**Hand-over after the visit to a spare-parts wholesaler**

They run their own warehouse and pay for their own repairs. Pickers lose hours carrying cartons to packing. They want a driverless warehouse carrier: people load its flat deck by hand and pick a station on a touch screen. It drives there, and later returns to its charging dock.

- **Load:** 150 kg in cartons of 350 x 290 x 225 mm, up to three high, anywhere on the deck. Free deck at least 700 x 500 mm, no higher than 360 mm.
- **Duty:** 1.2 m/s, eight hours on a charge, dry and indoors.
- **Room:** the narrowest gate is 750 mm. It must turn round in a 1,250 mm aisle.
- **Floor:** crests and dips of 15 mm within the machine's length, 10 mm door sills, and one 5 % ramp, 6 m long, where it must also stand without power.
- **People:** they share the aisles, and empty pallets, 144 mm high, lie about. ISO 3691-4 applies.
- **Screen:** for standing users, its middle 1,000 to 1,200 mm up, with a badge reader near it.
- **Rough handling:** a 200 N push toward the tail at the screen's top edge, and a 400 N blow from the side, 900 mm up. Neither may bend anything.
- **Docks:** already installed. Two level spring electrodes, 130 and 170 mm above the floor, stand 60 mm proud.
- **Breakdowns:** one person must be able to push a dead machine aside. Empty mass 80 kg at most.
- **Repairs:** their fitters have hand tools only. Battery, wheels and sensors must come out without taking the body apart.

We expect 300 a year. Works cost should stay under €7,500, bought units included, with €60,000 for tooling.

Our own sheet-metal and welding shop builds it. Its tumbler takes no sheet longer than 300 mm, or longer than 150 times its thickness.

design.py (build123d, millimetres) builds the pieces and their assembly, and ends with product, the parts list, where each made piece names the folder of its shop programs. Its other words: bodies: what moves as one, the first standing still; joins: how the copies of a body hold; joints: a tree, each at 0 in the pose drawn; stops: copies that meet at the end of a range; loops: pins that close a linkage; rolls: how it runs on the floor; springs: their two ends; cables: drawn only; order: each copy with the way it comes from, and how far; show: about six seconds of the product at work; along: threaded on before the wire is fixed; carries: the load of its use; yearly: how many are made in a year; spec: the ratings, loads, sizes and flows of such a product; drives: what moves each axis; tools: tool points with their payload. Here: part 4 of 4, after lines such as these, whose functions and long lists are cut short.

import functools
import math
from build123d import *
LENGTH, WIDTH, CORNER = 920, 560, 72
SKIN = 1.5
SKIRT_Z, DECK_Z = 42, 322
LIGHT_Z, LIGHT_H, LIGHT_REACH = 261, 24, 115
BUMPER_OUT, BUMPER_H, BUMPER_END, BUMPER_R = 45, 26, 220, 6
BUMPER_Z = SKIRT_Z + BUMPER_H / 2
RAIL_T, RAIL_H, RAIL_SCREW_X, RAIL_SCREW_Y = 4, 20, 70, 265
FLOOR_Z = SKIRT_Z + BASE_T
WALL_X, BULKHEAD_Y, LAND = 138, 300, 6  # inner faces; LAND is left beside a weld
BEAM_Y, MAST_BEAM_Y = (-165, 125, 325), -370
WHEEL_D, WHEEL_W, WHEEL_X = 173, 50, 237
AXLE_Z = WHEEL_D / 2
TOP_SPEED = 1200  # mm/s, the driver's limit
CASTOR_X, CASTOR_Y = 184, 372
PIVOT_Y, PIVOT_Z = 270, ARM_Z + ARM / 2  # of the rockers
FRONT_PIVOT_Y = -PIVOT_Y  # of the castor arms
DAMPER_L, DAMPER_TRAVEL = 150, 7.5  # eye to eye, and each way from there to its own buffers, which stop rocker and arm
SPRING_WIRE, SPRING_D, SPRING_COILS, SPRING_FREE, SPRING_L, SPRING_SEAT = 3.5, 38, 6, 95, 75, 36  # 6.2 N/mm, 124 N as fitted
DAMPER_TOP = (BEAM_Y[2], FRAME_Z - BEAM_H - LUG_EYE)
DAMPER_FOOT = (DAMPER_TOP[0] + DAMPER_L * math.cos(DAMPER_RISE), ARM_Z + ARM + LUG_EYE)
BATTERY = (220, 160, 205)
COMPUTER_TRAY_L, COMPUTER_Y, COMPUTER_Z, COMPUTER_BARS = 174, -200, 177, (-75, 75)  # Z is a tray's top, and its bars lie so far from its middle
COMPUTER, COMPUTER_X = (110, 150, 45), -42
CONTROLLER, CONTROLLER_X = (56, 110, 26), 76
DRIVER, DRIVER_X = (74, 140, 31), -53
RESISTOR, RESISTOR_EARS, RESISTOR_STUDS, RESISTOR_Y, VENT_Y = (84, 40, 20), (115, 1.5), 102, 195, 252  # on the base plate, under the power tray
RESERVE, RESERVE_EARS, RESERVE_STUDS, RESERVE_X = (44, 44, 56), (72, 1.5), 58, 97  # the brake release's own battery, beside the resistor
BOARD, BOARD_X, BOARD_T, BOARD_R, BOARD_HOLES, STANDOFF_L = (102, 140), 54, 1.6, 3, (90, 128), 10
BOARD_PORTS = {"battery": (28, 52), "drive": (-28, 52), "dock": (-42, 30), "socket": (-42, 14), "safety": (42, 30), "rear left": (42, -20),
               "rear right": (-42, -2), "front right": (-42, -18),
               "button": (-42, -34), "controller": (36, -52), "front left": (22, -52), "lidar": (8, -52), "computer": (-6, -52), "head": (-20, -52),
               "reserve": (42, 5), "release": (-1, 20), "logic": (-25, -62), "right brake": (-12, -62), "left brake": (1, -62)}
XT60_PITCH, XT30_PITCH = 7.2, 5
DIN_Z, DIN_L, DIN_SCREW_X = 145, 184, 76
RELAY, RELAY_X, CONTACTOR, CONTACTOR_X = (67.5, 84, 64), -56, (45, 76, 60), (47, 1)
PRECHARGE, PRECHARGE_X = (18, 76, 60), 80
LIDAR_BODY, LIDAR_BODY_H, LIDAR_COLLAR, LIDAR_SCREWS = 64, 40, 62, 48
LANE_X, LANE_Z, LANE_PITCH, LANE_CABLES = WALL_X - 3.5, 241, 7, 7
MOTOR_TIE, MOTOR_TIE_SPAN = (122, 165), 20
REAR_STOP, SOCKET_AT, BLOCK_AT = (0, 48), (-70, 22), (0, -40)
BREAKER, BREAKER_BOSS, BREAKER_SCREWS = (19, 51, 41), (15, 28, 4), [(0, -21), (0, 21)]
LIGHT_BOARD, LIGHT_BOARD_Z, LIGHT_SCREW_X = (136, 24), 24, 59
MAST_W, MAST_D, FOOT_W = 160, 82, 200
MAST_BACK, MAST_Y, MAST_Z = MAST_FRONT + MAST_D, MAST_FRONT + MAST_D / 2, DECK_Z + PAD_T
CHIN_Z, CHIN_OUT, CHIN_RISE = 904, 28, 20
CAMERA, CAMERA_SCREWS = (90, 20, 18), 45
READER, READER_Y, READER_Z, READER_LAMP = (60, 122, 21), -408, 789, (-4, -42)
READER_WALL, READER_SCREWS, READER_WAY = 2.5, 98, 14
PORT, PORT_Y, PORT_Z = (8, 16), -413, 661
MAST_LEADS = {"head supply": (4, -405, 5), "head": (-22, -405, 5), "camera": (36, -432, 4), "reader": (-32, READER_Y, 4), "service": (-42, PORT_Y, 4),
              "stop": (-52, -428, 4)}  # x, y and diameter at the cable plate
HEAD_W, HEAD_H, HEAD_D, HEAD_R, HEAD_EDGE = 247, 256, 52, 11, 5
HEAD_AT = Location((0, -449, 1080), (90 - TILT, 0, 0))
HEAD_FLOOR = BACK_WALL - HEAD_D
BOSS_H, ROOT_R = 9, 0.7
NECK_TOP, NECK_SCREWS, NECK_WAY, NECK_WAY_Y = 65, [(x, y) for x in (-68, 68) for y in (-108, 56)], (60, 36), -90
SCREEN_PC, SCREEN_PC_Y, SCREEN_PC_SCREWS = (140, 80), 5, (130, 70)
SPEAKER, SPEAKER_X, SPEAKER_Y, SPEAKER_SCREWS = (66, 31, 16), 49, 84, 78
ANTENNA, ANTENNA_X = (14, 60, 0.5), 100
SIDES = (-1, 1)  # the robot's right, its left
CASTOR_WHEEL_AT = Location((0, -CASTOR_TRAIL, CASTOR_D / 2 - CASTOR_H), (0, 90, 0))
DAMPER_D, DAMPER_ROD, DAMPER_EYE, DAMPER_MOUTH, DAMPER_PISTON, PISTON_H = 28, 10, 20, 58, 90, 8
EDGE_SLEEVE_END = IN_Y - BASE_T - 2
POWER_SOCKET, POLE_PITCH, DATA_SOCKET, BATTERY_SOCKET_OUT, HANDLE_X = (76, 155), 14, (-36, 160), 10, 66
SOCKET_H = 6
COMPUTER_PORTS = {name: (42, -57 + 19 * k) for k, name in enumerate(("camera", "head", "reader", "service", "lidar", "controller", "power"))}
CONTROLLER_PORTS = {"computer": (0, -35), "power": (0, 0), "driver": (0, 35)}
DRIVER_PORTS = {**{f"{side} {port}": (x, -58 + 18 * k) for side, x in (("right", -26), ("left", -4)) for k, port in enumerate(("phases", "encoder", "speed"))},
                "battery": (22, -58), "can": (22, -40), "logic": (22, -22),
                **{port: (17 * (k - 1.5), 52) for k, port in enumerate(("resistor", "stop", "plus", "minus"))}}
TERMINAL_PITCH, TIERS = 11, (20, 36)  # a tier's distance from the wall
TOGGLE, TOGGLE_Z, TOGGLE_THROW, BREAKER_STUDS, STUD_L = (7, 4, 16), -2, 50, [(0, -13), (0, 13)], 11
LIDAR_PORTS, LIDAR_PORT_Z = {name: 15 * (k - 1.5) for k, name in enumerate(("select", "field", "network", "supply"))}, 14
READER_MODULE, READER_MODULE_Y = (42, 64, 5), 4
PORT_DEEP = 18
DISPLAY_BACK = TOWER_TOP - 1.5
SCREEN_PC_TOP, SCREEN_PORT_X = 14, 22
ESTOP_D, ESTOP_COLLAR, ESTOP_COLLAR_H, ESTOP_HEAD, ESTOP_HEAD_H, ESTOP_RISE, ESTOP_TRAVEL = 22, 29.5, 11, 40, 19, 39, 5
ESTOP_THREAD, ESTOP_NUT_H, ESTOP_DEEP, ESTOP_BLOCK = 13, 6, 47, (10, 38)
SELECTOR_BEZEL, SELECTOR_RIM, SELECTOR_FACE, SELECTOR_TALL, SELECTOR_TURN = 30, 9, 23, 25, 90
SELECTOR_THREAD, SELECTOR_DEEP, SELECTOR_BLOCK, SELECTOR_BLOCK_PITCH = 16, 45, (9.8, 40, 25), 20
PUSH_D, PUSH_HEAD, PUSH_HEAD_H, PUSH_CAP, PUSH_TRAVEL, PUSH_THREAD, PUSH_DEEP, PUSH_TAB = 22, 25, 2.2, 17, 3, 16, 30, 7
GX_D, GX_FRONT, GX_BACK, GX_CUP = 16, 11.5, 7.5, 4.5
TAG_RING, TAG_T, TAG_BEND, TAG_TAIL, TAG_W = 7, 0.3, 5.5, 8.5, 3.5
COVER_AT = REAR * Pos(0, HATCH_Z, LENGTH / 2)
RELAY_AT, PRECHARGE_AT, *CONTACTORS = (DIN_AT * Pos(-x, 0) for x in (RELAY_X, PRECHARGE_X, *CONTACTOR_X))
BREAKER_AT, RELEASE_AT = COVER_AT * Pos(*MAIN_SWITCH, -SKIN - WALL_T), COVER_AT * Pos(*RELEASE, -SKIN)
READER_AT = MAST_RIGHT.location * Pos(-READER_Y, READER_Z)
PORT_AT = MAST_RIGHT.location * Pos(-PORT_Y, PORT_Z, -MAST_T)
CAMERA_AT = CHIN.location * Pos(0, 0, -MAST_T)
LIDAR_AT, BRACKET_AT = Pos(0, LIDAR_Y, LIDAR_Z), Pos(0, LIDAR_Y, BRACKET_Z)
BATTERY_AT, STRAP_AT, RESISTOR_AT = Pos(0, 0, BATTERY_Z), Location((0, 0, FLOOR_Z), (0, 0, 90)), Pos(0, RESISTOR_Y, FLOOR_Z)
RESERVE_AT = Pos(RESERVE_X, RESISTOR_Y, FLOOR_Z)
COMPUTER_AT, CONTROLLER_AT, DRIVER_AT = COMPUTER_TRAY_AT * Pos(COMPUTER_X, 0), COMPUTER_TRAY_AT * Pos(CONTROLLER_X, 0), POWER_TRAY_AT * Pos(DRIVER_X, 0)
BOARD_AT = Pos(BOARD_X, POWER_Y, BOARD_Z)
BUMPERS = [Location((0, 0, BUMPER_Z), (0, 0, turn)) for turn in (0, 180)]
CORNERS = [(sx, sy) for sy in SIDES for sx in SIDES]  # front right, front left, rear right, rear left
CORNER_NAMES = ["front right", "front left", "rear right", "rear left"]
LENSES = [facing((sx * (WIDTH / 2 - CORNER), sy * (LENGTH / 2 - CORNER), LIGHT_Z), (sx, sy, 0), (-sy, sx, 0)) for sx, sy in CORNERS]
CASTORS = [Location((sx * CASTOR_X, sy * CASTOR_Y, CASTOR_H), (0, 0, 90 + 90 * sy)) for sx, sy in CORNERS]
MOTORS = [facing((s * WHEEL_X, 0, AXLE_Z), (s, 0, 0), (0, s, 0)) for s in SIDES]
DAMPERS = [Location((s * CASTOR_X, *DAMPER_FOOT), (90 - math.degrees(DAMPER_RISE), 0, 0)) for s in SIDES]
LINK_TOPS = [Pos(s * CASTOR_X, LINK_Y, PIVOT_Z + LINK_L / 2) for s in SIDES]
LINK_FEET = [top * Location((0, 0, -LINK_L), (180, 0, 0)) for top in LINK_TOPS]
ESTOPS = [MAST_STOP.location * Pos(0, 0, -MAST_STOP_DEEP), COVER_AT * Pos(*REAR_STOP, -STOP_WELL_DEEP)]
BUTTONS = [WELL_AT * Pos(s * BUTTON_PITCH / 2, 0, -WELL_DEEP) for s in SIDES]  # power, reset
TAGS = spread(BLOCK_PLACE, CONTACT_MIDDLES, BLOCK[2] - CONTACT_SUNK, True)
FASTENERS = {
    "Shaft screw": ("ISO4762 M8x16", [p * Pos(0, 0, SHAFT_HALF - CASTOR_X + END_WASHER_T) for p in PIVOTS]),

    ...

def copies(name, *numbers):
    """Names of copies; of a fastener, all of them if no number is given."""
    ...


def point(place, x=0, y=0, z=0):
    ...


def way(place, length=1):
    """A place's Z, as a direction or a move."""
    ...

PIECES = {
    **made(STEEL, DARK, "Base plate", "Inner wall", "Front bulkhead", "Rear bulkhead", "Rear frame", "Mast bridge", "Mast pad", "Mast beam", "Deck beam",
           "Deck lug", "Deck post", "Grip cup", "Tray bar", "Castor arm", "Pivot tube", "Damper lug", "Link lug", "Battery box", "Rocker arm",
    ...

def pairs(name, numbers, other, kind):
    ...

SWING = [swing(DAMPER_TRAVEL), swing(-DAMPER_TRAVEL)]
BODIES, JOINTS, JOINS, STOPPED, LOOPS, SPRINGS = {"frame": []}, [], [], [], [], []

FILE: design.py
for n, side in enumerate(("right", "left"), 1):
    two, four, x = (2 * n - 1, 2 * n), range(4 * n - 3, 4 * n + 1), SIDES[n - 1] * CASTOR_X
    arm, front_arm, wall, front_two = f"Rocker arm-{n}", f"Castor arm-{n}", f"Inner wall-{n}", [k + 4 for k in two]
    BODIES[f"{side} rocker"] = ([f"{name}-{n}" for name in ("Rocker arm", "Rocker boss", "Axle pad", "Axle clamp", "Motor axle", "Motor stator", "Motor encoder",
                                                            "Motor brake", "Damper pin", "Link pin", "Upper ball")]
                                + copies("Pin washer", n, n + 4) + copies("Pin nut", n, n + 4) + copies("Link lug", *two)
                                + copies("Damper lug", *two) + copies("Pivot bush", *two) + copies("Clamp dowel", *two) + copies("Clamp screw", *four)
                                + [f"Castor pad-{n + 2}", f"Castor plate-{n + 2}"] + copies("Castor screw", *[k + 8 for k in four]))
    BODIES[f"{side} arm"] = ([f"{name}-{n}" for name in ("Castor arm", "Castor pad", "Castor plate", "Lower ball")]
                             + [f"Rocker boss-{n + 2}", f"Link pin-{n + 2}", f"Pin washer-{n + 6}", f"Pin nut-{n + 6}"]
                             + copies("Link lug", *front_two) + copies("Pivot bush", *front_two) + copies("Castor screw", *four))
    BODIES[f"{side} link"] = [f"{name}-{n}" for name in ("Upper rod end", "Lower rod end", "Link nut")]
    BODIES[f"{side} wheel"] = [f"{name}-{n}" for name in ("Motor hub", "Motor rotor", "Brake disc", "Drive tyre")] + copies("Motor bearing", *two)
    BODIES[f"{side} damper"], BODIES[f"{side} damper rod"] = [f"{name}-{n}" for name in ("Damper body", "Preload ring", "Damper spring")], [f"Damper rod-{n}"]
    JOINTS += [
        {"name": f"{side} rocker", "type": "hinge", "on": "frame", "moves": f"{side} rocker", "at": [x, PIVOT_Y, PIVOT_Z], "axis": [1, 0, 0],
         "range": SWING, "holds_by": "load"},
        {"name": f"{side} arm", "type": "hinge", "on": "frame", "moves": f"{side} arm", "at": [x, FRONT_PIVOT_Y, PIVOT_Z], "axis": [1, 0, 0]},
        {"name": f"{side} link", "type": "hinge", "on": f"{side} rocker", "moves": f"{side} link", "at": point(LINK_TOPS[n - 1]), "axis": [1, 0, 0]},
        {"name": f"{side} wheel", "type": "hinge", "on": f"{side} rocker", "moves": f"{side} wheel", "at": point(MOTORS[n - 1]), "axis": [1, 0, 0]},
        {"name": f"{side} damper", "type": "hinge", "on": "frame", "moves": f"{side} damper", "at": [x, *DAMPER_TOP], "axis": [1, 0, 0]},
        {"name": f"{side} damper rod", "type": "slide", "on": f"{side} damper", "moves": f"{side} damper rod", "at": point(DAMPERS[n - 1], z=DAMPER_PISTON),
         "axis": way(DAMPERS[n - 1]), "range": [-DAMPER_TRAVEL, DAMPER_TRAVEL]}]
    LOOPS += [{"between": [f"{side} damper rod", f"{side} rocker"], "at": [x, *DAMPER_FOOT], "axis": [1, 0, 0]},
              {"between": [f"{side} link", f"{side} arm"], "at": point(LINK_FEET[n - 1]), "axis": [1, 0, 0]}]
    SPRINGS += [{"copy": f"Damper spring-{n}", "from": [f"{side} damper rod", point(DAMPERS[n - 1], z=SPRING_SEAT)],
                 "to": [f"{side} damper", point(DAMPERS[n - 1], z=SPRING_SEAT + SPRING_L)]}]
    STOPPED += [{"joint": f"{side} rocker", "at": angle, "between": [f"Damper rod-{n}", f"Damper body-{n}"]} for angle in SWING]
    JOINS += [[other, arm, "weld"] for other in (f"Rocker boss-{n}", f"Axle pad-{n}", f"Castor pad-{n + 2}")] + pairs("Damper lug", two, arm, "weld")
    JOINS += pairs("Pivot bush", two, f"Rocker boss-{n}", "press") + pairs("Clamp dowel", two, f"Axle pad-{n}", "press")
    JOINS += [[other, front_arm, "weld"] for other in (f"Rocker boss-{n + 2}", f"Castor pad-{n}")]
    JOINS += pairs("Link lug", two, arm, "weld") + pairs("Link lug", front_two, front_arm, "weld") + pairs("Pivot bush", front_two, f"Rocker boss-{n + 2}", "press")
    JOINS += pairs("Side nut", (n, n + 2), f"Side bracket-{n}", "press")
    JOINS += [[other, wall, "weld"] for other in ("Base plate-1", "Front bulkhead-1", "Rear bulkhead-1", "Rear frame-1", "Mast bridge-1", "Mast beam-1",
                                                  *copies("Pivot tube", 1, 2), *copies("Deck beam", 1, 2, 3), *copies("Tray bar", 1, 2, 3, 4))]
    JOINS += [[f"Pivot bush-{n + 8}", "Pivot tube-1", "press"], [f"Pivot bush-{n + 10}", "Pivot tube-2", "press"],
              [f"Deck post-{n}", "Deck beam-1", "weld"], [f"Deck post-{n + 2}", "Deck beam-2", "weld"],
              [f"Safety edge-{n}", f"Bumper rail-{n}", "snap"]]
    JOINS += [[f"Deck lug-{2 * k + n}", f"Deck beam-{k + 1}", "weld"] for k in range(len(BEAM_Y))]
for n, (corner, castor) in enumerate(zip(CORNER_NAMES, CASTORS), 1):
    BODIES[f"{corner} fork"], BODIES[f"{corner} castor wheel"] = [f"Castor fork-{n}"], [f"Castor wheel-{n}"]
    JOINTS += [
        {"name": f"{corner} swivel", "type": "hinge", "on": corner.split()[1] + (" arm" if n < 3 else " rocker"), "moves": f"{corner} fork",
         "at": point(castor), "axis": [0, 0, 1]},
        {"name": f"{corner} castor wheel", "type": "hinge", "on": f"{corner} fork", "moves": f"{corner} castor wheel", "at": point(castor * CASTOR_WHEEL_AT),
         "axis": [1, 0, 0]}]
for name, copy, place, travel in (("mast stop button", "Stop button head-1", ESTOPS[0], ESTOP_TRAVEL),
                                  ("rear stop button", "Stop button head-2", ESTOPS[1], ESTOP_TRAVEL),
                                  ("power button", "Button cap-1", BUTTONS[0], PUSH_TRAVEL), ("reset button", "Button cap-2", BUTTONS[1], PUSH_TRAVEL)):
    BODIES[name] = [copy]
    JOINTS += [{"name": name, "type": "slide", "on": "frame", "moves": name, "at": point(place), "axis": way(place, -1), "range": [0, travel]}]
for name, copy, centre, axis, throw in (("main switch", "Breaker toggle-1", point(BREAKER_AT, z=TOGGLE_Z), [-1, 0, 0], TOGGLE_THROW),
                                        ("brake release", "Brake release handle-1", point(RELEASE_AT), way(RELEASE_AT, -1), SELECTOR_TURN)):
    BODIES[name] = [copy]
    JOINTS += [{"name": name, "type": "hinge", "on": "frame", "moves": name, "at": centre, "axis": axis, "range": [0, throw]}]

# Steel is MIG stitch welded in a fixture; the mast's seams, the shell's upper strip and the slot liner are TIG welded and ground flush.
JOINS += [[other, "Base plate-1", "weld"] for other in ("Front bulkhead-1", "Rear bulkhead-1", "Battery box-1", *copies("Deck post", 1, 2, 3, 4))]
JOINS += [[other, "Mast bridge-1", "weld"] for other in ("Mast pad-1", "Mast beam-1", "Front bulkhead-1")]
JOINS += [*pairs("Damper lug", (5, 6, 7, 8), "Deck beam-3", "weld"), ["Grip cup-1", "Rear frame-1", "weld"],
          ["Slot wall-1", "Slot floor-1", "weld"], ["Slot wall-1", "Slot ceiling-1", "weld"],
          ["Mast front-1", "Mast channel-1", "weld"], ["Neck plate-1", "Mast channel-1", "weld"], ["Mast channel-1", "Mast foot-1", "weld"],
          ["Mast front-1", "Mast foot-1", "weld"], ["Camera lug-1", "Mast front-1", "weld"]]
for host, *names in (("Base plate", "Base stud", "Rail nut", "Hatch nut"), ("Front bulkhead", "Bulkhead nut"), ("Rear bulkhead", "DIN rail nut"),
                     ("Rear frame", "Rear frame nut"), ("Mast bridge", "Bridge nut"), ("Computer tray", "Computer nut"),
                     ("Power tray", "Driver nut", "Board standoff"), ("Mast channel", "Door nut", "Load stop nut", "Stop plate nut"), ("Neck plate", "Neck stud"),
                     ("Mast pad", "Mast dowel"), ("Reader housing", "Reader insert"), ("Head bezel", "Case insert")):  # the inserts go in hot
    JOINS += [join for name in names for join in pairs(name, (), f"{host}-1", "press")]
RAIL_UNITS = ["Safety relay-1", "Contactor-1", "Contactor-2", "Precharge resistor-1"]
# The lenses and wells are bonded with elastic polyurethane, which takes up their movement against the aluminium.
JOINS += [*pairs("Lens", (1, 2, 3, 4), "Shell-1", "glue"), ["Button well-1", "Shell-1", "glue"], ["Stop well-1", "Rear cover-1", "glue"],
          ["Deck mat-1", "Deck plate-1", "glue"], ["Battery pad-1", "Battery strap-1", "glue"],
          ["Card reader-1", "Reader housing-1", "glue"], ["Reader lamp-1", "Reader housing-1", "glue"], ["Service port-1", "Mast channel-1", "glue"],
          *pairs("Antenna", (1, 2), "Head back-1", "glue"),
          *[[name, "DIN rail-1", "snap"] for name in RAIL_UNITS],
          ["Edge trim-1", "Rear bulkhead-1", "glue"],
          *pairs("Carton", (1, 2), "Deck mat-1", "rests"), ["Carton-3", "Carton-1", "rests"], ["Carton-3", "Carton-2", "rests"]]

ABOVE, BELOW, AHEAD, BEHIND = [0, 0, 1], [0, 0, -1], [0, -1, 0], [0, 1, 0]


def put(names, side=None, travel=60):
    step = {"put": [names] if isinstance(names, str) else names}
    return {**step, "from": side, "travel": travel} if side else step


def lead_in(names, *moves):
    return {**put(names), "path": [list(move) for move in moves]}


def fit(name, *numbers, travel=20, turned=1):
    """Steps for a kind of fastener, one for each side that they come from."""
    sides = {}
    for copy in copies(name, *numbers):
        sides.setdefault(tuple(way(FASTENERS[name][1][int(copy.rpartition("-")[2]) - 1], turned)), []).append(copy)
    return [put(names, list(side), travel) for side, names in sides.items()]


def group(name, *steps):
    return {"group": name, "steps": list(steps)}


def with_nuts(copy, nut, side, travel=60, numbers=()):
    """A sheet piece gets its clinch nuts, and then goes in."""
    return [group(f"{copy} with nuts", put(copy), *fit(nut, *numbers)), put([f"@{copy} with nuts"], side, travel)]


def stop_button(n):
    outside, inside = (way(ESTOPS[n - 1], s) for s in (1, -1))
    return [put([f"Stop button body-{n}", f"Stop button head-{n}"], outside, 60), put(f"Stop button nut-{n}", inside, 30),
            put(f"Stop button contacts-{n}", inside, 30)]


ORDER = [
    group("frame", put("Base plate-1"), *fit("Base stud", turned=-1), *fit("Rail nut"), *fit("Hatch nut"), put("Battery box-1", ABOVE),
          put(copies("Inner wall", 1, 2), ABOVE, 300),
          *with_nuts("Front bulkhead-1", "Bulkhead nut", ABOVE, 300), *with_nuts("Rear bulkhead-1", "DIN rail nut", ABOVE, 300),
          *with_nuts("Rear frame-1", "Rear frame nut", BEHIND), put("Grip cup-1", ABOVE),
          put(copies("Tray bar", 1, 2, 3, 4) + copies("Pivot tube", 1, 2), [1, 0, 0], 520),
          put(copies("Deck post", 1, 2, 3, 4), ABOVE, 300),
          group("damper beam", put("Deck beam-3"), put(copies("Damper lug", 5, 6, 7, 8), BELOW)), put(["@damper beam"], ABOVE),
          put(copies("Deck beam", 1, 2), ABOVE), put(copies("Deck lug", *range(1, 7)), ABOVE), put("Mast beam-1", ABOVE),
          *with_nuts("Mast bridge-1", "Bridge nut", ABOVE), put("Mast pad-1", ABOVE)),
    put(["@frame"]),
    put(copies("Pivot bush", 9, 11), [-1, 0, 0], 150), put(copies("Pivot bush", 10, 12), [1, 0, 0], 150), *fit("Mast dowel"),
]
for n, s in enumerate(SIDES, 1):
    ORDER += [group(f"link {n}", put([f"Lower rod end-{n}", f"Lower ball-{n}"]), put(f"Link nut-{n}", ABOVE, 30),
                    put([f"Upper rod end-{n}", f"Upper ball-{n}"], ABOVE, 30)),
              group(f"rocker {n}", put(f"Rocker arm-{n}"), put(f"Rocker boss-{n}", [s, 0, 0]), put([f"Axle pad-{n}", f"Castor pad-{n + 2}"], BELOW),
                    put(copies("Damper lug", 2 * n - 1, 2 * n) + copies("Link lug", 2 * n - 1, 2 * n), ABOVE),
                    put(f"Pivot bush-{2 * n - 1}", [s, 0, 0], 30), put(f"Pivot bush-{2 * n}", [-s, 0, 0], 30), *fit("Clamp dowel", 2 * n - 1, 2 * n),
                    put([f"@link {n}"], AHEAD), put(f"Link pin-{n}", [s, 0, 0], 40), *fit("Pin washer", n + 4, travel=14), *fit("Pin nut", n + 4, travel=14)),
              lead_in([f"@rocker {n}"], (s * 26, 0, 0), (0, 560, 0)),
              group(f"arm {n}", put(f"Castor arm-{n}"), put(f"Rocker boss-{n + 2}", [s, 0, 0]),
                    put([f"Castor pad-{n}", *copies("Link lug", 2 * n + 3, 2 * n + 4)], BELOW),
                    put(f"Pivot bush-{2 * n + 3}", [s, 0, 0], 30), put(f"Pivot bush-{2 * n + 4}", [-s, 0, 0], 30)),
              put([f"@arm {n}"], AHEAD, 440)]
ORDER += [put(copies("Pivot shaft", 1, 2), [1, 0, 0], 520), put(copies("End washer", 1, 3), [-1, 0, 0], 80), put(copies("End washer", 2, 4), [1, 0, 0], 80),
          *fit("Shaft screw", travel=90)]
for n, s in enumerate(SIDES, 1):
    ORDER += [group(f"damper {n}", put([f"Damper body-{n}", f"Damper rod-{n}"]), put(f"Damper spring-{n}", way(DAMPERS[n - 1]), DAMPER_L),
                    put(f"Preload ring-{n}", way(DAMPERS[n - 1]), 70)),
              put([f"@damper {n}"], BEHIND, 170), put(copies("Damper pin", n, n + 2) + [f"Link pin-{n + 2}"], [s, 0, 0], 40),
              *[lead_in(copies(name, *numbers), (-s * 14, 0, 0), out) for name in ("Pin washer", "Pin nut")
                for numbers, out in (((n, n + 2), (0, 170, 0)), ((n + 6,), (0, 0, -90)))],
              put([f"{name}-{n}" for name in ("Motor axle", "Motor stator", "Motor encoder", "Motor brake", "Brake disc", "Motor rotor", "Motor hub",
                                              "Drive tyre")] + copies("Motor bearing", 2 * n - 1, 2 * n), BELOW, 180),
              put(f"Axle clamp-{n}", BELOW, 100)]
ORDER += [
    *fit("Clamp screw", travel=110),
    *[put([f"Castor {part}-{n}" for part in ("plate", "fork", "wheel")], BELOW, 100) for n in (1, 2, 3, 4)], *fit("Castor screw", travel=110),
    group("computer tray", put("Computer tray-1"), *fit("Computer nut"), put(["Navigation computer-1", "Motion controller-1"], ABOVE),
          *fit("Computer screw", travel=60)),
    lead_in(["@computer tray"], (0, 0, 10), (0, -COMPUTER_Y, 0), (0, 0, 150)), *fit("Computer tray screw", travel=140),
    put("Battery-1", ABOVE, 280), group("strap", put("Battery strap-1"), put("Battery pad-1", BELOW, 240)), put(["@strap"], ABOVE, 280),
    *fit("Strap nut", travel=280), put("Brake resistor-1", ABOVE, 280), *fit("Resistor nut", travel=280),
    put("Reserve battery-1", ABOVE, 280), *fit("Reserve battery nut", travel=280),
    group("power tray", put("Power tray-1"), *fit("Driver nut", travel=80), *fit("Board standoff", travel=80, turned=-1),
          put(["Servo driver-1", "Power board-1"], ABOVE), *fit("Driver screw", travel=50), *fit("Board screw", travel=50)),
    put(["@power tray"], ABOVE, 180), *fit("Power tray screw", travel=180), lead_in("Edge trim-1", (0, 0, 12), (0, 170, 0)),
    put("DIN rail-1", BEHIND, 170), *fit("DIN rail screw", travel=170), put(RAIL_UNITS, BEHIND, 170),
    group("slot liner", put("Slot floor-1"), put("Slot wall-1", ABOVE), put("Slot ceiling-1", ABOVE)), put(["@slot liner"], AHEAD, 260),
    *fit("Liner screw", travel=170),
    group("lidar", put("Lidar bracket-1"), put(copies("Lidar shim", 1, 2, 3, 4), ABOVE), put("Lidar-1", ABOVE), *fit("Lidar screw", travel=60)),
    lead_in(["@lidar"], (0, 0, -38.5), (0, -170, 0)), *fit("Bracket screw", travel=170),
    put("Lidar hatch-1", BELOW), *fit("Hatch screw"),
    put("Shell-1", ABOVE, 300), *fit("Shell screw", 1, 2, 3, 4, 5),
    *[put(f"{name}-{n}", side, 260) for name in ("Rail packer", "Bumper rail") for n, side in ((1, AHEAD), (2, BEHIND))], *fit("Rail screw"),
    put("Safety edge-1", AHEAD, 260), put("Safety edge-2", BEHIND, 260),
]
for n, (sx, sy) in enumerate(CORNERS, 1):
    ORDER += [group(f"light {n}", put(f"Lens-{n}"), put(f"Light board-{n}", way(LENSES[n - 1], -1), 30), *fit("Light screw", 2 * n - 1, 2 * n, travel=30)),
              lead_in([f"@light {n}"], (-4 * sx, -4 * sy, 0), *([(0, 150, 0)] if sy < 0 else []), (0, 0, 100))]
ORDER += [
    group("buttons", put("Button well-1"), *[put([f"Button body-{n}", f"Button cap-{n}"], [-1, 0, 0]) for n in (1, 2)],
          put(copies("Button nut", 1, 2), [1, 0, 0])),
    lead_in(["@buttons"], (8, 0, 0), (0, 0, 110)),
    *[step for n in (1, 2) for step in with_nuts(f"Side bracket-{n}", "Side nut", ABOVE, numbers=(n, n + 2))], *fit("Shell screw", 6, 7),
    lead_in(["Breaker-1", "Breaker toggle-1"], (0, -30, 0), (0, 0, 110)), *fit("Breaker screw"),
    put(["Brake release head-1", "Brake release handle-1"], BEHIND), put("Brake release nut-1", AHEAD, 30), put("Brake release contacts-1", AHEAD, 30),
    group("rear cover", put("Rear cover-1"), put("Contact block-1", BEHIND), *fit("Block screw"), put(copies("Dock contact", 1, 2), BEHIND),
          *fit("Contact screw"),
          put(copies("Solder tag", 1, 2), AHEAD), *fit("Tag screw"),
          put("Charge socket-1", AHEAD), put("Charge socket nut-1", BEHIND), put("Stop well-1", BEHIND), *stop_button(2)),
    put(["@rear cover"], BEHIND, 100), *fit("Cover screw"),
    group("mast", put("Mast channel-1"), *fit("Door nut", travel=120), *fit("Load stop nut", travel=120), *fit("Stop plate nut"),
          group("neck", put("Neck plate-1"), *fit("Neck stud", turned=-1)), put(["@neck"], ABOVE, 160),
          group("mast front", put("Mast front-1"), put("Camera lug-1", BEHIND)), put(["@mast front"], AHEAD), put("Mast foot-1", BELOW)),
    put("Cable plate-1", ABOVE), put(["@mast"], ABOVE), *fit("Mast screw"),  # the bare mast, while nothing overhangs its screws
    group("camera", put("Camera bracket-1"), put("Depth camera-1", way(CAMERA_AT)), *fit("Camera screw")),
    lead_in(["@camera"], way(CAMERA_AT, -3), (0, 0, 250)), *fit("Camera bracket screw", travel=90), put("Service port-1", [1, 0, 0], 30),
    group("reader", put("Reader housing-1"), *fit("Reader insert"), put(["Card reader-1", "Reader lamp-1"], [1, 0, 0], 30)),
    put("Grommet-1", [-1, 0, 0], 10), put(["@reader"], [-1, 0, 0]), *fit("Reader screw", travel=180),
    group("mast stop", put("Stop plate-1"), *stop_button(1)), put(["@mast stop"], [1, 0, 0], 80), *fit("Stop plate screw"),
    put("Head back-1", way(HEAD_AT), 80), put(copies("Neck washer", 1, 2, 3, 4), way(HEAD_AT)), *fit("Neck nut", travel=60),
    put(["Screen computer-1", *copies("Speaker", 1, 2), *copies("Antenna", 1, 2)], way(HEAD_AT)),
    *fit("Screen computer screw", travel=60), *fit("Speaker screw", travel=60),
    group("bezel", put("Head bezel-1"), *fit("Case insert", travel=50), put(["Display glass-1", "Display panel-1"], way(HEAD_AT, -1)),
          *fit("Display screw", travel=50)),
    put(["@bezel"], way(HEAD_AT), 80), *fit("Case screw", travel=60), put("Mast door-1", BEHIND), *fit("Door screw"),
    {**put(copies("Lane tie", *range(1, 7)) + copies("Motor lead tie", 1, 2)), "in_place": "tied"},
    group("deck", put("Deck plate-1"), put("Deck mat-1", ABOVE)), lead_in(["@deck"], (0, 0, 10), (0, LENGTH + 40, 0)), *fit("Deck screw"),
    put("Load stop-1", BEHIND), *fit("Load stop screw", travel=40),
    put("Carton-1", BEHIND, 800), put("Carton-2", ABOVE, 300), put("Carton-3", ABOVE, 300),
]


# ---------------------------------------------------------------- harness

def cable(d, colour, *corners, body="frame"):
    """A cable along straight runs, bent at four diameters' radius. Its first run is fast to the body named."""
    spots = [Vector(corner) for corner in corners]
    ways = [(b - a).normalized() for a, b in zip(spots, spots[1:])]
    through = [(spots[0], ways[0])]
    for corner, before, after in zip(spots[1:], ways, ways[1:]):
        lead = 4 * d * math.tan(math.radians(before.get_angle(after)) / 2)
        through += [(corner - before * lead, before), (corner + after * lead, after)]
    through += [(spots[-1], ways[-1])]
    return {"d": d, "finish": f"{colour} rubber",
            "through": [[body if k < 2 else "frame", [round(v, 2) for v in p], [round(v, 4) for v in w]] for k, (p, w) in enumerate(through)]}


def rise(start, z):
    """A socket that looks up, and the corner above it."""
    return [start, (start[0], start[1], z)]


def drop(end, z):
    return rise(end, z)[::-1]


def lane(side, level, *ys):
    return [(side * LANE_X, y, height(level)) for y in ys]


def height(level):
    return LANE_Z + level * LANE_PITCH


def board(port, pin=0):
    return point(BOARD_AT, BOARD_PORTS[port][0] + pin, BOARD_PORTS[port][1], BOARD_T)


def computer(port):
    return point(COMPUTER_AT, *COMPUTER_PORTS[port], COMPUTER[2] + SOCKET_H)


def controller(port):
    return point(CONTROLLER_AT, *CONTROLLER_PORTS[port], CONTROLLER[2] + SOCKET_H)


def driver(port):
    return point(DRIVER_AT, *DRIVER_PORTS[port], DRIVER[2] + SOCKET_H)


def terminal(place, size, number, row, tier=1):
    """Of a unit on the rail: numbered from the robot's right, in the upper (1) or lower (-1) row."""
    return point(place, ((size[0] // TERMINAL_PITCH + 1) / 2 - number) * TERMINAL_PITCH, row * size[1] / 2, TIERS[tier])


def relay(number, row, tier=1):
    return terminal(RELAY_AT, RELAY, number, row, tier)


def contactor(n, number, row, tier=1):
    return terminal(CONTACTORS[n - 1], CONTACTOR, number, row, tier)


def hoop(d, colour, start, end, z):
    """Between two terminals that both look up, or both down."""
    return cable(d, colour, *rise(start, z), *drop(end, z))


def battery(socket, pole=0):
    return point(BATTERY_AT, socket[0] + pole, BATTERY[1] / 2 + BATTERY_SOCKET_OUT, socket[1])


def from_board(port, side, level):
    """From the power board up to a lane."""
    return rise(board(port), height(level)) + lane(side, level, board(port)[1])


def to_light(n, lead=45):
    """The last two corners to a light board's socket."""
    return [point(LENSES[n], z=-lead), point(LENSES[n], z=LIGHT_BOARD_Z - BOARD_T)]


def into_head(side):
    """Up through the neck to a socket of the screen computer."""
    x, z = side * SCREEN_PORT_X, HEAD_FLOOR + BOSS_H + SCREEN_PC_TOP / 2
    return [point(HEAD_AT, x, NECK_WAY_Y, -75), point(HEAD_AT, x, NECK_WAY_Y, z), point(HEAD_AT, x, SCREEN_PC_Y - SCREEN_PC[1] / 2, z)]


def in_head(d, start, end, z):
    """A hoop between two sockets inside the head."""
    return cable(d, "black", *[point(HEAD_AT, *p) for p in (*rise(start, z), *drop(end, z))])


def motor_leads(side, name):
    """Phases, encoder and brake lead leave the hollow axle, sag beside the battery, and climb the wall to the driver and the power board.
    They flex clear of the windows' edges, and meet the wall only at their tie."""
    x, leads = side * LANE_X, []
    for d, port, aside, off, inward, y, z in ((6, "phases", 0, 2.4, 7, MOTOR_TIE[0] - 6, 215), (4, "encoder", 0, -2.9, 7, MOTOR_TIE[0] + 7, 226),
                                              (3, "brake", -3.5, -1.6, 14, MOTOR_TIE[0] + 1, 236)):
        end, sag = (board if port == "brake" else driver)(f"{name} {port}"), x - side * inward
        to_wall = [(sag, y, MOTOR_TIE[1] - 40), (x, y, MOTOR_TIE[1] - 8)]
        over = [(end[0] + side * 37, y, z)] if side > 0 or port == "brake" else []
        leads += [cable(d, "black", (side * WHEEL_X, aside, AXLE_Z + off), (sag, aside, AXLE_Z + off), (sag, y, 72 + 2 * off), *to_wall, (x, y, z), *over,
                        *drop(end, z), body=f"{name} rocker")]
    return leads


RIGHT, LEFT = SIDES
THROUGH, LOOP = 228, 78  # the heavy leads pass the rear bulkhead's window at the first level; the rear cover's leads hang down to the second
PLUS, MINUS = (battery(POWER_SOCKET, s * POLE_PITCH / 2) for s in SIDES)
STOP_TERMINALS = [point(place, -5, -ESTOP_BLOCK[1] / 2, 10 - ESTOP_DEEP) for place in ESTOPS]
BUTTON_TABS = [point(place, z=-PUSH_DEEP - PUSH_TAB) for place in BUTTONS]
EDGE_ENDS = [point(place, RAIL_SCREW_X / 2, -EDGE_SLEEVE_END) for place in BUMPERS]
TAG_ENDS = [point(tag, TAG_BEND, 0, TAG_TAIL) for tag in TAGS]
SOCKET_CUPS = point(COVER_AT, *SOCKET_AT, -SKIN - GX_BACK)
LINE_STUD, LOAD_STUD = (point(BREAKER_AT, *stud, -BREAKER[2] - STUD_L) for stud in BREAKER_STUDS)
RELEASE_NO, RELEASE_NC = (point(RELEASE_AT, s * SELECTOR_BLOCK_PITCH / 2, -s * SELECTOR_BLOCK[1] / 2, 8 - SELECTOR_DEEP) for s in SIDES)
RESISTOR_LEAD = point(RESISTOR_AT, -RESISTOR[0] / 2, 12, RESISTOR[2] / 2)
RISER_Y, PC_TOP = 6 - BULKHEAD_Y, HEAD_FLOOR + BOSS_H + 7


def lidar_way(port, x, z):
    """From the lidar under the slot liner, and up behind the front bulkhead at x."""
    start = point(LIDAR_AT, LIDAR_PORTS[port], LIDAR_BODY / 2 + SOCKET_H, LIDAR_PORT_Z)
    return [start, (start[0], -355, start[2]), (x, -330, 132), *rise((x, RISER_Y, 132), z)]


def behind(spot, y):
    return spot[0], y, spot[2]

def in_mast(lead, z):
    return *MAST_LEADS[lead][:2], z


def down_the_mast(port, z):
    return [in_mast(port, z), *drop(computer(port), z)]


CABLES = [
    # battery, main switch, and the drive supply through both contactors, 6 mm2
    cable(6, "red", PLUS, behind(PLUS, 200), behind(LINE_STUD, 290), LINE_STUD),
    cable(6, "red", LOAD_STUD, behind(LOAD_STUD, 340), *drop(board("battery", -XT60_PITCH / 2), LOAD_STUD[2])),
    cable(6, "black", MINUS, behind(MINUS, 200), *drop(board("battery", XT60_PITCH / 2), MINUS[2])),
    hoop(6, "red", board("drive", XT60_PITCH / 2), contactor(1, 4, 1, 0), THROUGH),
    hoop(6, "red", contactor(1, 4, -1, 0), contactor(2, 1, -1, 0), LOOP),
    hoop(6, "red", contactor(2, 1, 1, 0), driver("plus"), THROUGH),
    hoop(6, "black", board("drive", -XT60_PITCH / 2), driver("minus"), 215),
    *[hoop(3, "red", terminal(PRECHARGE_AT, PRECHARGE, 1, row), contactor(1, 3, row), DIN_Z + row * 56) for row in SIDES],  # across the first one's pole
    cable(5, "white", RESISTOR_LEAD, *rise((-131.5, *RESISTOR_LEAD[1:]), 212), *drop(driver("resistor"), 212)),
    cable(3, "red", point(RESERVE_AT, RESERVE[0] / 2, 0, 36), *rise((132, RESISTOR_Y, FLOOR_Z + 36), 182), *drop(board("reserve"), 182)),
    hoop(3, "grey", board("logic"), driver("logic"), 208),
    *motor_leads(RIGHT, "right"), *motor_leads(LEFT, "left"),
    # charging: ready-made leads with plugs at the board, dead without a charger, and with loops long enough to lay the cover down
    *[cable(3.5, colour, tag, behind(tag, 438), (x, 425, LOOP), *rise((x, 388, LOOP), z), *drop(board("dock", pin), z))
      for colour, tag, x, z, pin in zip(("black", "red"), TAG_ENDS, (32, 44), (250, 242), (-XT30_PITCH / 2, XT30_PITCH / 2))],
    cable(5, "black", SOCKET_CUPS, behind(SOCKET_CUPS, 428), (56, 428, LOOP), *rise((56, 384, LOOP), 260), *drop(board("socket"), 260)),
    # left lane: supplies, and CAN
    cable(5, "grey", *from_board("controller", LEFT, 1), *lane(LEFT, 1, controller("power")[1]), *drop(controller("power"), height(1))),
    cable(4, "black", *from_board("front left", LEFT, 2), *lane(LEFT, 2, -245), (160, -280, LIGHT_Z), *to_light(1)),
    cable(4, "black", *from_board("lidar", LEFT, 3), *lane(LEFT, 3, -245), *lidar_way("supply", 75, height(3))[::-1]),
    cable(5, "black", *from_board("computer", LEFT, 4), *lane(LEFT, 4, computer("power")[1]), *drop(computer("power"), height(4))),
    cable(5, "black", *from_board("head", LEFT, 5), *lane(LEFT, 5, -225), in_mast("head supply", height(5)), in_mast("head supply", 840),
          *into_head(LEFT)),
    cable(4, "violet", *rise(controller("driver"), height(6)), *lane(LEFT, 6, controller("driver")[1], driver("can")[1]), *drop(driver("can"), height(6))),
    cable(4, "violet", battery(DATA_SOCKET), behind(battery(DATA_SOCKET), 110), *drop(driver("battery"), battery(DATA_SOCKET)[2])),
    # right lane: signals and the stop circuit
    *[cable(4, "yellow", *lidar_way(port, x, height(k)), *lane(RIGHT, k, -230, 240), *drop(relay(k + 1, 1, 0), height(k)))
      for k, (port, x) in enumerate((("select", -98), ("field", -84)))],
    cable(4, "grey", *from_board("button", RIGHT, 2), *lane(RIGHT, 2, -240), (-180, BUTTON_TABS[0][1], LIGHT_Z - 6), (-210, *BUTTON_TABS[0][1:]),
          BUTTON_TABS[0]),
    cable(4, "black", *from_board("front right", RIGHT, 3), *lane(RIGHT, 3, -250), (-160, -280, LIGHT_Z), *to_light(0)),
    cable(4, "yellow", EDGE_ENDS[0], behind(EDGE_ENDS[0], -420), (-108, -330, 75), *rise((-108, RISER_Y, 75), height(4)), *lane(RIGHT, 4, -230, 240),
          *drop(relay(1, 1), height(4))),
    cable(4, "yellow", BUTTON_TABS[1], (-215, *BUTTON_TABS[1][1:]), (-175, -270, height(5)), *lane(RIGHT, 5, -270, 240), *drop(relay(2, 1), height(5))),
    cable(4, "yellow", *rise(STOP_TERMINALS[0], 440), *rise(in_mast("stop", 360), height(6)), *lane(RIGHT, 6, -225, 240), *drop(relay(3, 1), height(6))),
    hoop(4, "yellow", STOP_TERMINALS[1], relay(3, -1), BUMPER_Z),
    cable(4, "yellow", EDGE_ENDS[1], behind(EDGE_ENDS[1], 430), *drop(relay(1, -1), BUMPER_Z)),
    hoop(4, "black", board("safety"), relay(6, 1, 0), 282),  # the relay's supply, and its output for the brakes
    hoop(3, "black", relay(5, -1), contactor(1, 1, -1), 78), hoop(3, "black", relay(6, -1), contactor(2, 3, -1), 88),  # a coil each
    hoop(3, "yellow", relay(6, 1), contactor(2, 3, 1), 204), hoop(3, "yellow", contactor(2, 4, 1), contactor(1, 2, 1, 0), 201),  # the mirror contacts, in series
    hoop(3, "yellow", relay(3, 1, 0), driver("stop"), 220),
    *[hoop(4, "green", driver(f"{side} speed"), relay(number, 1, 0), 238) for side, number in (("right", 4), ("left", 5))],  # the encoders' signals
    hoop(3, "black", RELEASE_NO, board("release"), 290), hoop(3, "yellow", RELEASE_NC, relay(4, 1), 214),
    *[cable(4, "black", *rise(board(port), LIGHT_Z), *[(side * 150, y, LIGHT_Z) for y in (board(port)[1], LENGTH / 2 - CORNER)], *to_light(n, 0))
      for port, side, n in (("rear right", RIGHT, 2), ("rear left", LEFT, 3))],  # inside the dampers
    # data
    cable(4, "blue", *lidar_way("network", -70, 258), (-40, computer("lidar")[1], 258), *drop(computer("lidar"), 258)),
    cable(4, "blue", *rise(controller("computer"), 258), *drop(computer("controller"), 258)),
    cable(4, "black", point(CAMERA_AT, CAMERA[0] / 2, 0, -13), point(CAMERA_AT, CAMERA[0] / 2 + 26, 0, -13), in_mast("camera", 850),
          *down_the_mast("camera", 258)),
    cable(5, "blue", *into_head(RIGHT)[::-1], *down_the_mast("head", 264)),
    cable(4, "black", point(READER_AT, z=READER[2] - READER_WALL - READER_MODULE[2]), in_mast("reader", READER_Z), *down_the_mast("reader", 270)),
    cable(4, "black", point(PORT_AT, z=-PORT_DEEP), in_mast("service", PORT_Z), *down_the_mast("service", 276)),
    cable(1.2, "red", *[point(READER_AT, *p) for p in (*rise((*READER_LAMP, READER[2] - 11.5), 3),
                                                       *drop((READER_LAMP[0], -20, READER[2] - READER_WALL - 1.6), 3))]),
    # inside the head: display, speakers, antennas
    in_head(1.2, (30, SCREEN_PC_Y + 8, PC_TOP), (30, 40, DISPLAY_BACK), -24),
    *[in_head(2, (s * SPEAKER_X, SCREEN_PC_Y + SCREEN_PC[1] / 2 - 3, PC_TOP), (s * SPEAKER_X, SPEAKER_Y - 8, HEAD_FLOOR + 1 + SPEAKER[2]), -22) for s in SIDES],
    *[in_head(1.2, (s * ANTENNA_X, SCREEN_PC_Y, HEAD_FLOOR + ANTENNA[2]), (s * 62, SCREEN_PC_Y, HEAD_FLOOR + BOSS_H + BOARD_T), -30) for s in SIDES],
]


def swivelled(front, rear):
    return {f"{corner} swivel": front if corner.startswith("front") else rear for corner in CORNER_NAMES}


product = {
    "name": "Warehouse carrier with mast screen",
    "yearly": 300,
    "pieces": PIECES,
    "bodies": BODIES,
    "joins": JOINS,
    "joints": JOINTS,
    "stops": STOPPED,
    "loops": LOOPS,
    "springs": SPRINGS,
    "drives": [{"joint": f"{side} wheel", "by": [f"Motor stator-{n}", f"Motor rotor-{n}"], "rated": 6, "peak": 18, "brake": True,
                "speed": round(math.degrees(TOP_SPEED / AXLE_Z))}
               for n, side in enumerate(("right", "left"), 1)],
    "tools": [{"on": "Deck mat-1", "at": [0, 0, DECK_Z], "payload_kg": 150}],
    "rolls": {"along": AHEAD, "wheels": [["right wheel", "Drive tyre-1"], ["left wheel", "Drive tyre-2"]] + [[f"{corner} castor wheel", f"Castor wheel-{n}"]
                                                                                                             for n, corner in enumerate(CORNER_NAMES, 1)]},
    "carries": [{"on": ["Deck mat-1"], "newtons": 1500}],
    # Rails: 25.6 V from the battery (36 Ah, 60 A peak, its own 60 A fuse, keyed plug) through the main switch, a 40 A breaker, to the power board, 6 mm2.
    #   Drive, 25.6 V, 12 A rated and 36 A peak: 30 A blade fuse, XT60, two contactors in series, servo driver, 6 mm2.
    #     The second contactor closes 0.3 s before the first, and charges the driver's capacitors through the 22 ohm resistor, with 1.2 A at most.
    #     If the battery takes no charge, the driver's chopper holds the rail at 32 V: the brake resistor (white lead) takes 510 W, and a stop gives 160 J.
    #   Auxiliary, 25.6 V, 3.5 A: 7.5 A blade fuse; feeds three 60 V converters. The power button starts them, and the motion controller holds them on.
    #     When it lets go, at the latest with a tenth of the charge left, the 24, 12 and 5 V rails are dead, the contactors are open and the brakes are on.
    #   24 V, 1.3 A: first converter; a 2 A fuse for safety relay, contactor coils and brakes, and a 1 A fuse for the lights and button rings.
    #     Another 1 A fuse feeds the motion controller and the driver's logic (grey lead), which so keeps CAN and its encoder counts through any stop.
    #     A third 1 A fuse feeds the lidar, whose safe outputs and field inputs so have the safety relay's levels.
    #   12 V, 3 A: second converter, for the navigation computer. 12 V, 3 A: third converter, for the head.
    #   5 V, 1 A: the computer's USB ports, for camera, card reader with its lamp, and service port.
    #   Charge, 29.2 V, switched on or off: 9 A from the dock contacts by XT30 and an ideal diode (4.1 hours), or 3 A from the socket by a 5 A fuse and a diode;
    #     then a 15 A blade fuse. The motion controller reads the dock's voltage, and locks the drives while a plug bridges the socket's third pin.
    # Each motor: phases (d 6, 18 A peak) and encoder with thermistor (d 4) to its channel of the driver; brake (d 3, 24 V) to the power board.
    #   A brake's coil takes 20 W for 0.2 s to lift it; the economiser in the hub then holds it open with 3 W.
    #   A safe output of the relay lifts the brakes, through the third core of its supply cable. Their 277 N hold 220 kg on a 10 % slope.
    #   The brake release at the tail lifts them from the auxiliary rail, by a 2 A fuse: it works after any stop, with the power button off, and on a dead battery
    #     from the reserve battery, which feeds only this switch, and fills from the auxiliary rail by a diode and a 47 ohm resistor.
    #     The switch's other contact makes the relay keep the contactors open. The loaded robot then rolls with about 30 N.
    # Both stop buttons (two channels each), both safety edges, the lidar's field outputs and the reset button: yellow cables to the safety relay.
    #   Its stop output makes the driver brake at 1 m/s2, for which the tyres need a friction of 0.34, with any load. From 1.2 m/s that takes 0.9 m with the delays.
    #     A stop begun at 0.8 m/s or less, but above 0.15, is braked at 0.4 m/s2 and takes 0.9 m too, so that the tyres also hold downhill.
    #   The relay watches either rate on both encoders (green cables). If the wheels don't follow it, the relay opens both contactors and drops the brakes at once,
    #     and the robot stands within 0.95 m. After a stop button it does so at standstill, and waits for the reset button.
    #   Each contactor has an output of its own. If one has welded, the other still breaks, and the mirror contacts (yellow loop) bar the restart.
    #   By the measured speed and direction the relay selects the lidar's field (select cable): 1.1 m beyond the bumper at any speed above 0.15 m/s.
    #     Up to 0.15 m/s the field is muted, so the robot can creep to a shelf, and back or turn away from it; an edge then stops it in 16 mm, half its travel.
    #   A stop by the field leaves the drives on, and ends by itself 2 s after the field is clear. A pressed edge leaves only creeping away from it.
    #   The driver speeds up at 0.5 m/s2, and the relay holds backing to 0.15 m/s. The map limits the way down the 5 % ramp to 0.8 m/s.
    # Power button and light switch: motion controller, through the power board. Driver and battery (charge, current, temperature): CAN (violet).
    # Lidar, motion controller and screen computer: network cables (blue) to the navigation computer. Display, speakers, antennas: screen computer. There is no fan.
    "cables": CABLES,
    "order": ORDER,
    "show": [{"move": {"power button": PUSH_TRAVEL}, "seconds": 0.3},
             {"light": True, "seconds": 0.3},
             {"move": {"power button": 0}, "seconds": 0.2},
             {"move": {"roll": 90, **swivelled(180, 0)}, "seconds": 0.7},
             {"move": {"roll": 800}, "seconds": 2.4},
             {"move": {"roll": 710, **swivelled(0, 180)}, "seconds": 1},
             {"move": {"roll": 560}, "seconds": 1.5}],
    "spec": {"size": [WIDTH + 2 * BUMPER_OUT, None, 1200], "grams": 72000, "volts": 25.6, "run_hours": 8, "ip": 20,
             "loads": [{"on": "Head bezel-1", "newtons": 200, "way": BEHIND, "at": point(HEAD_AT, y=HEAD_H / 2 - 15)},  # a hand that pushes it by the head
                       {"on": "Mast channel-1", "newtons": 400, "way": [1, 0, 0], "at": [-MAST_W / 2, MAST_Y, CHIN_Z]}]},  # the mast's strength against a blow from the side
}
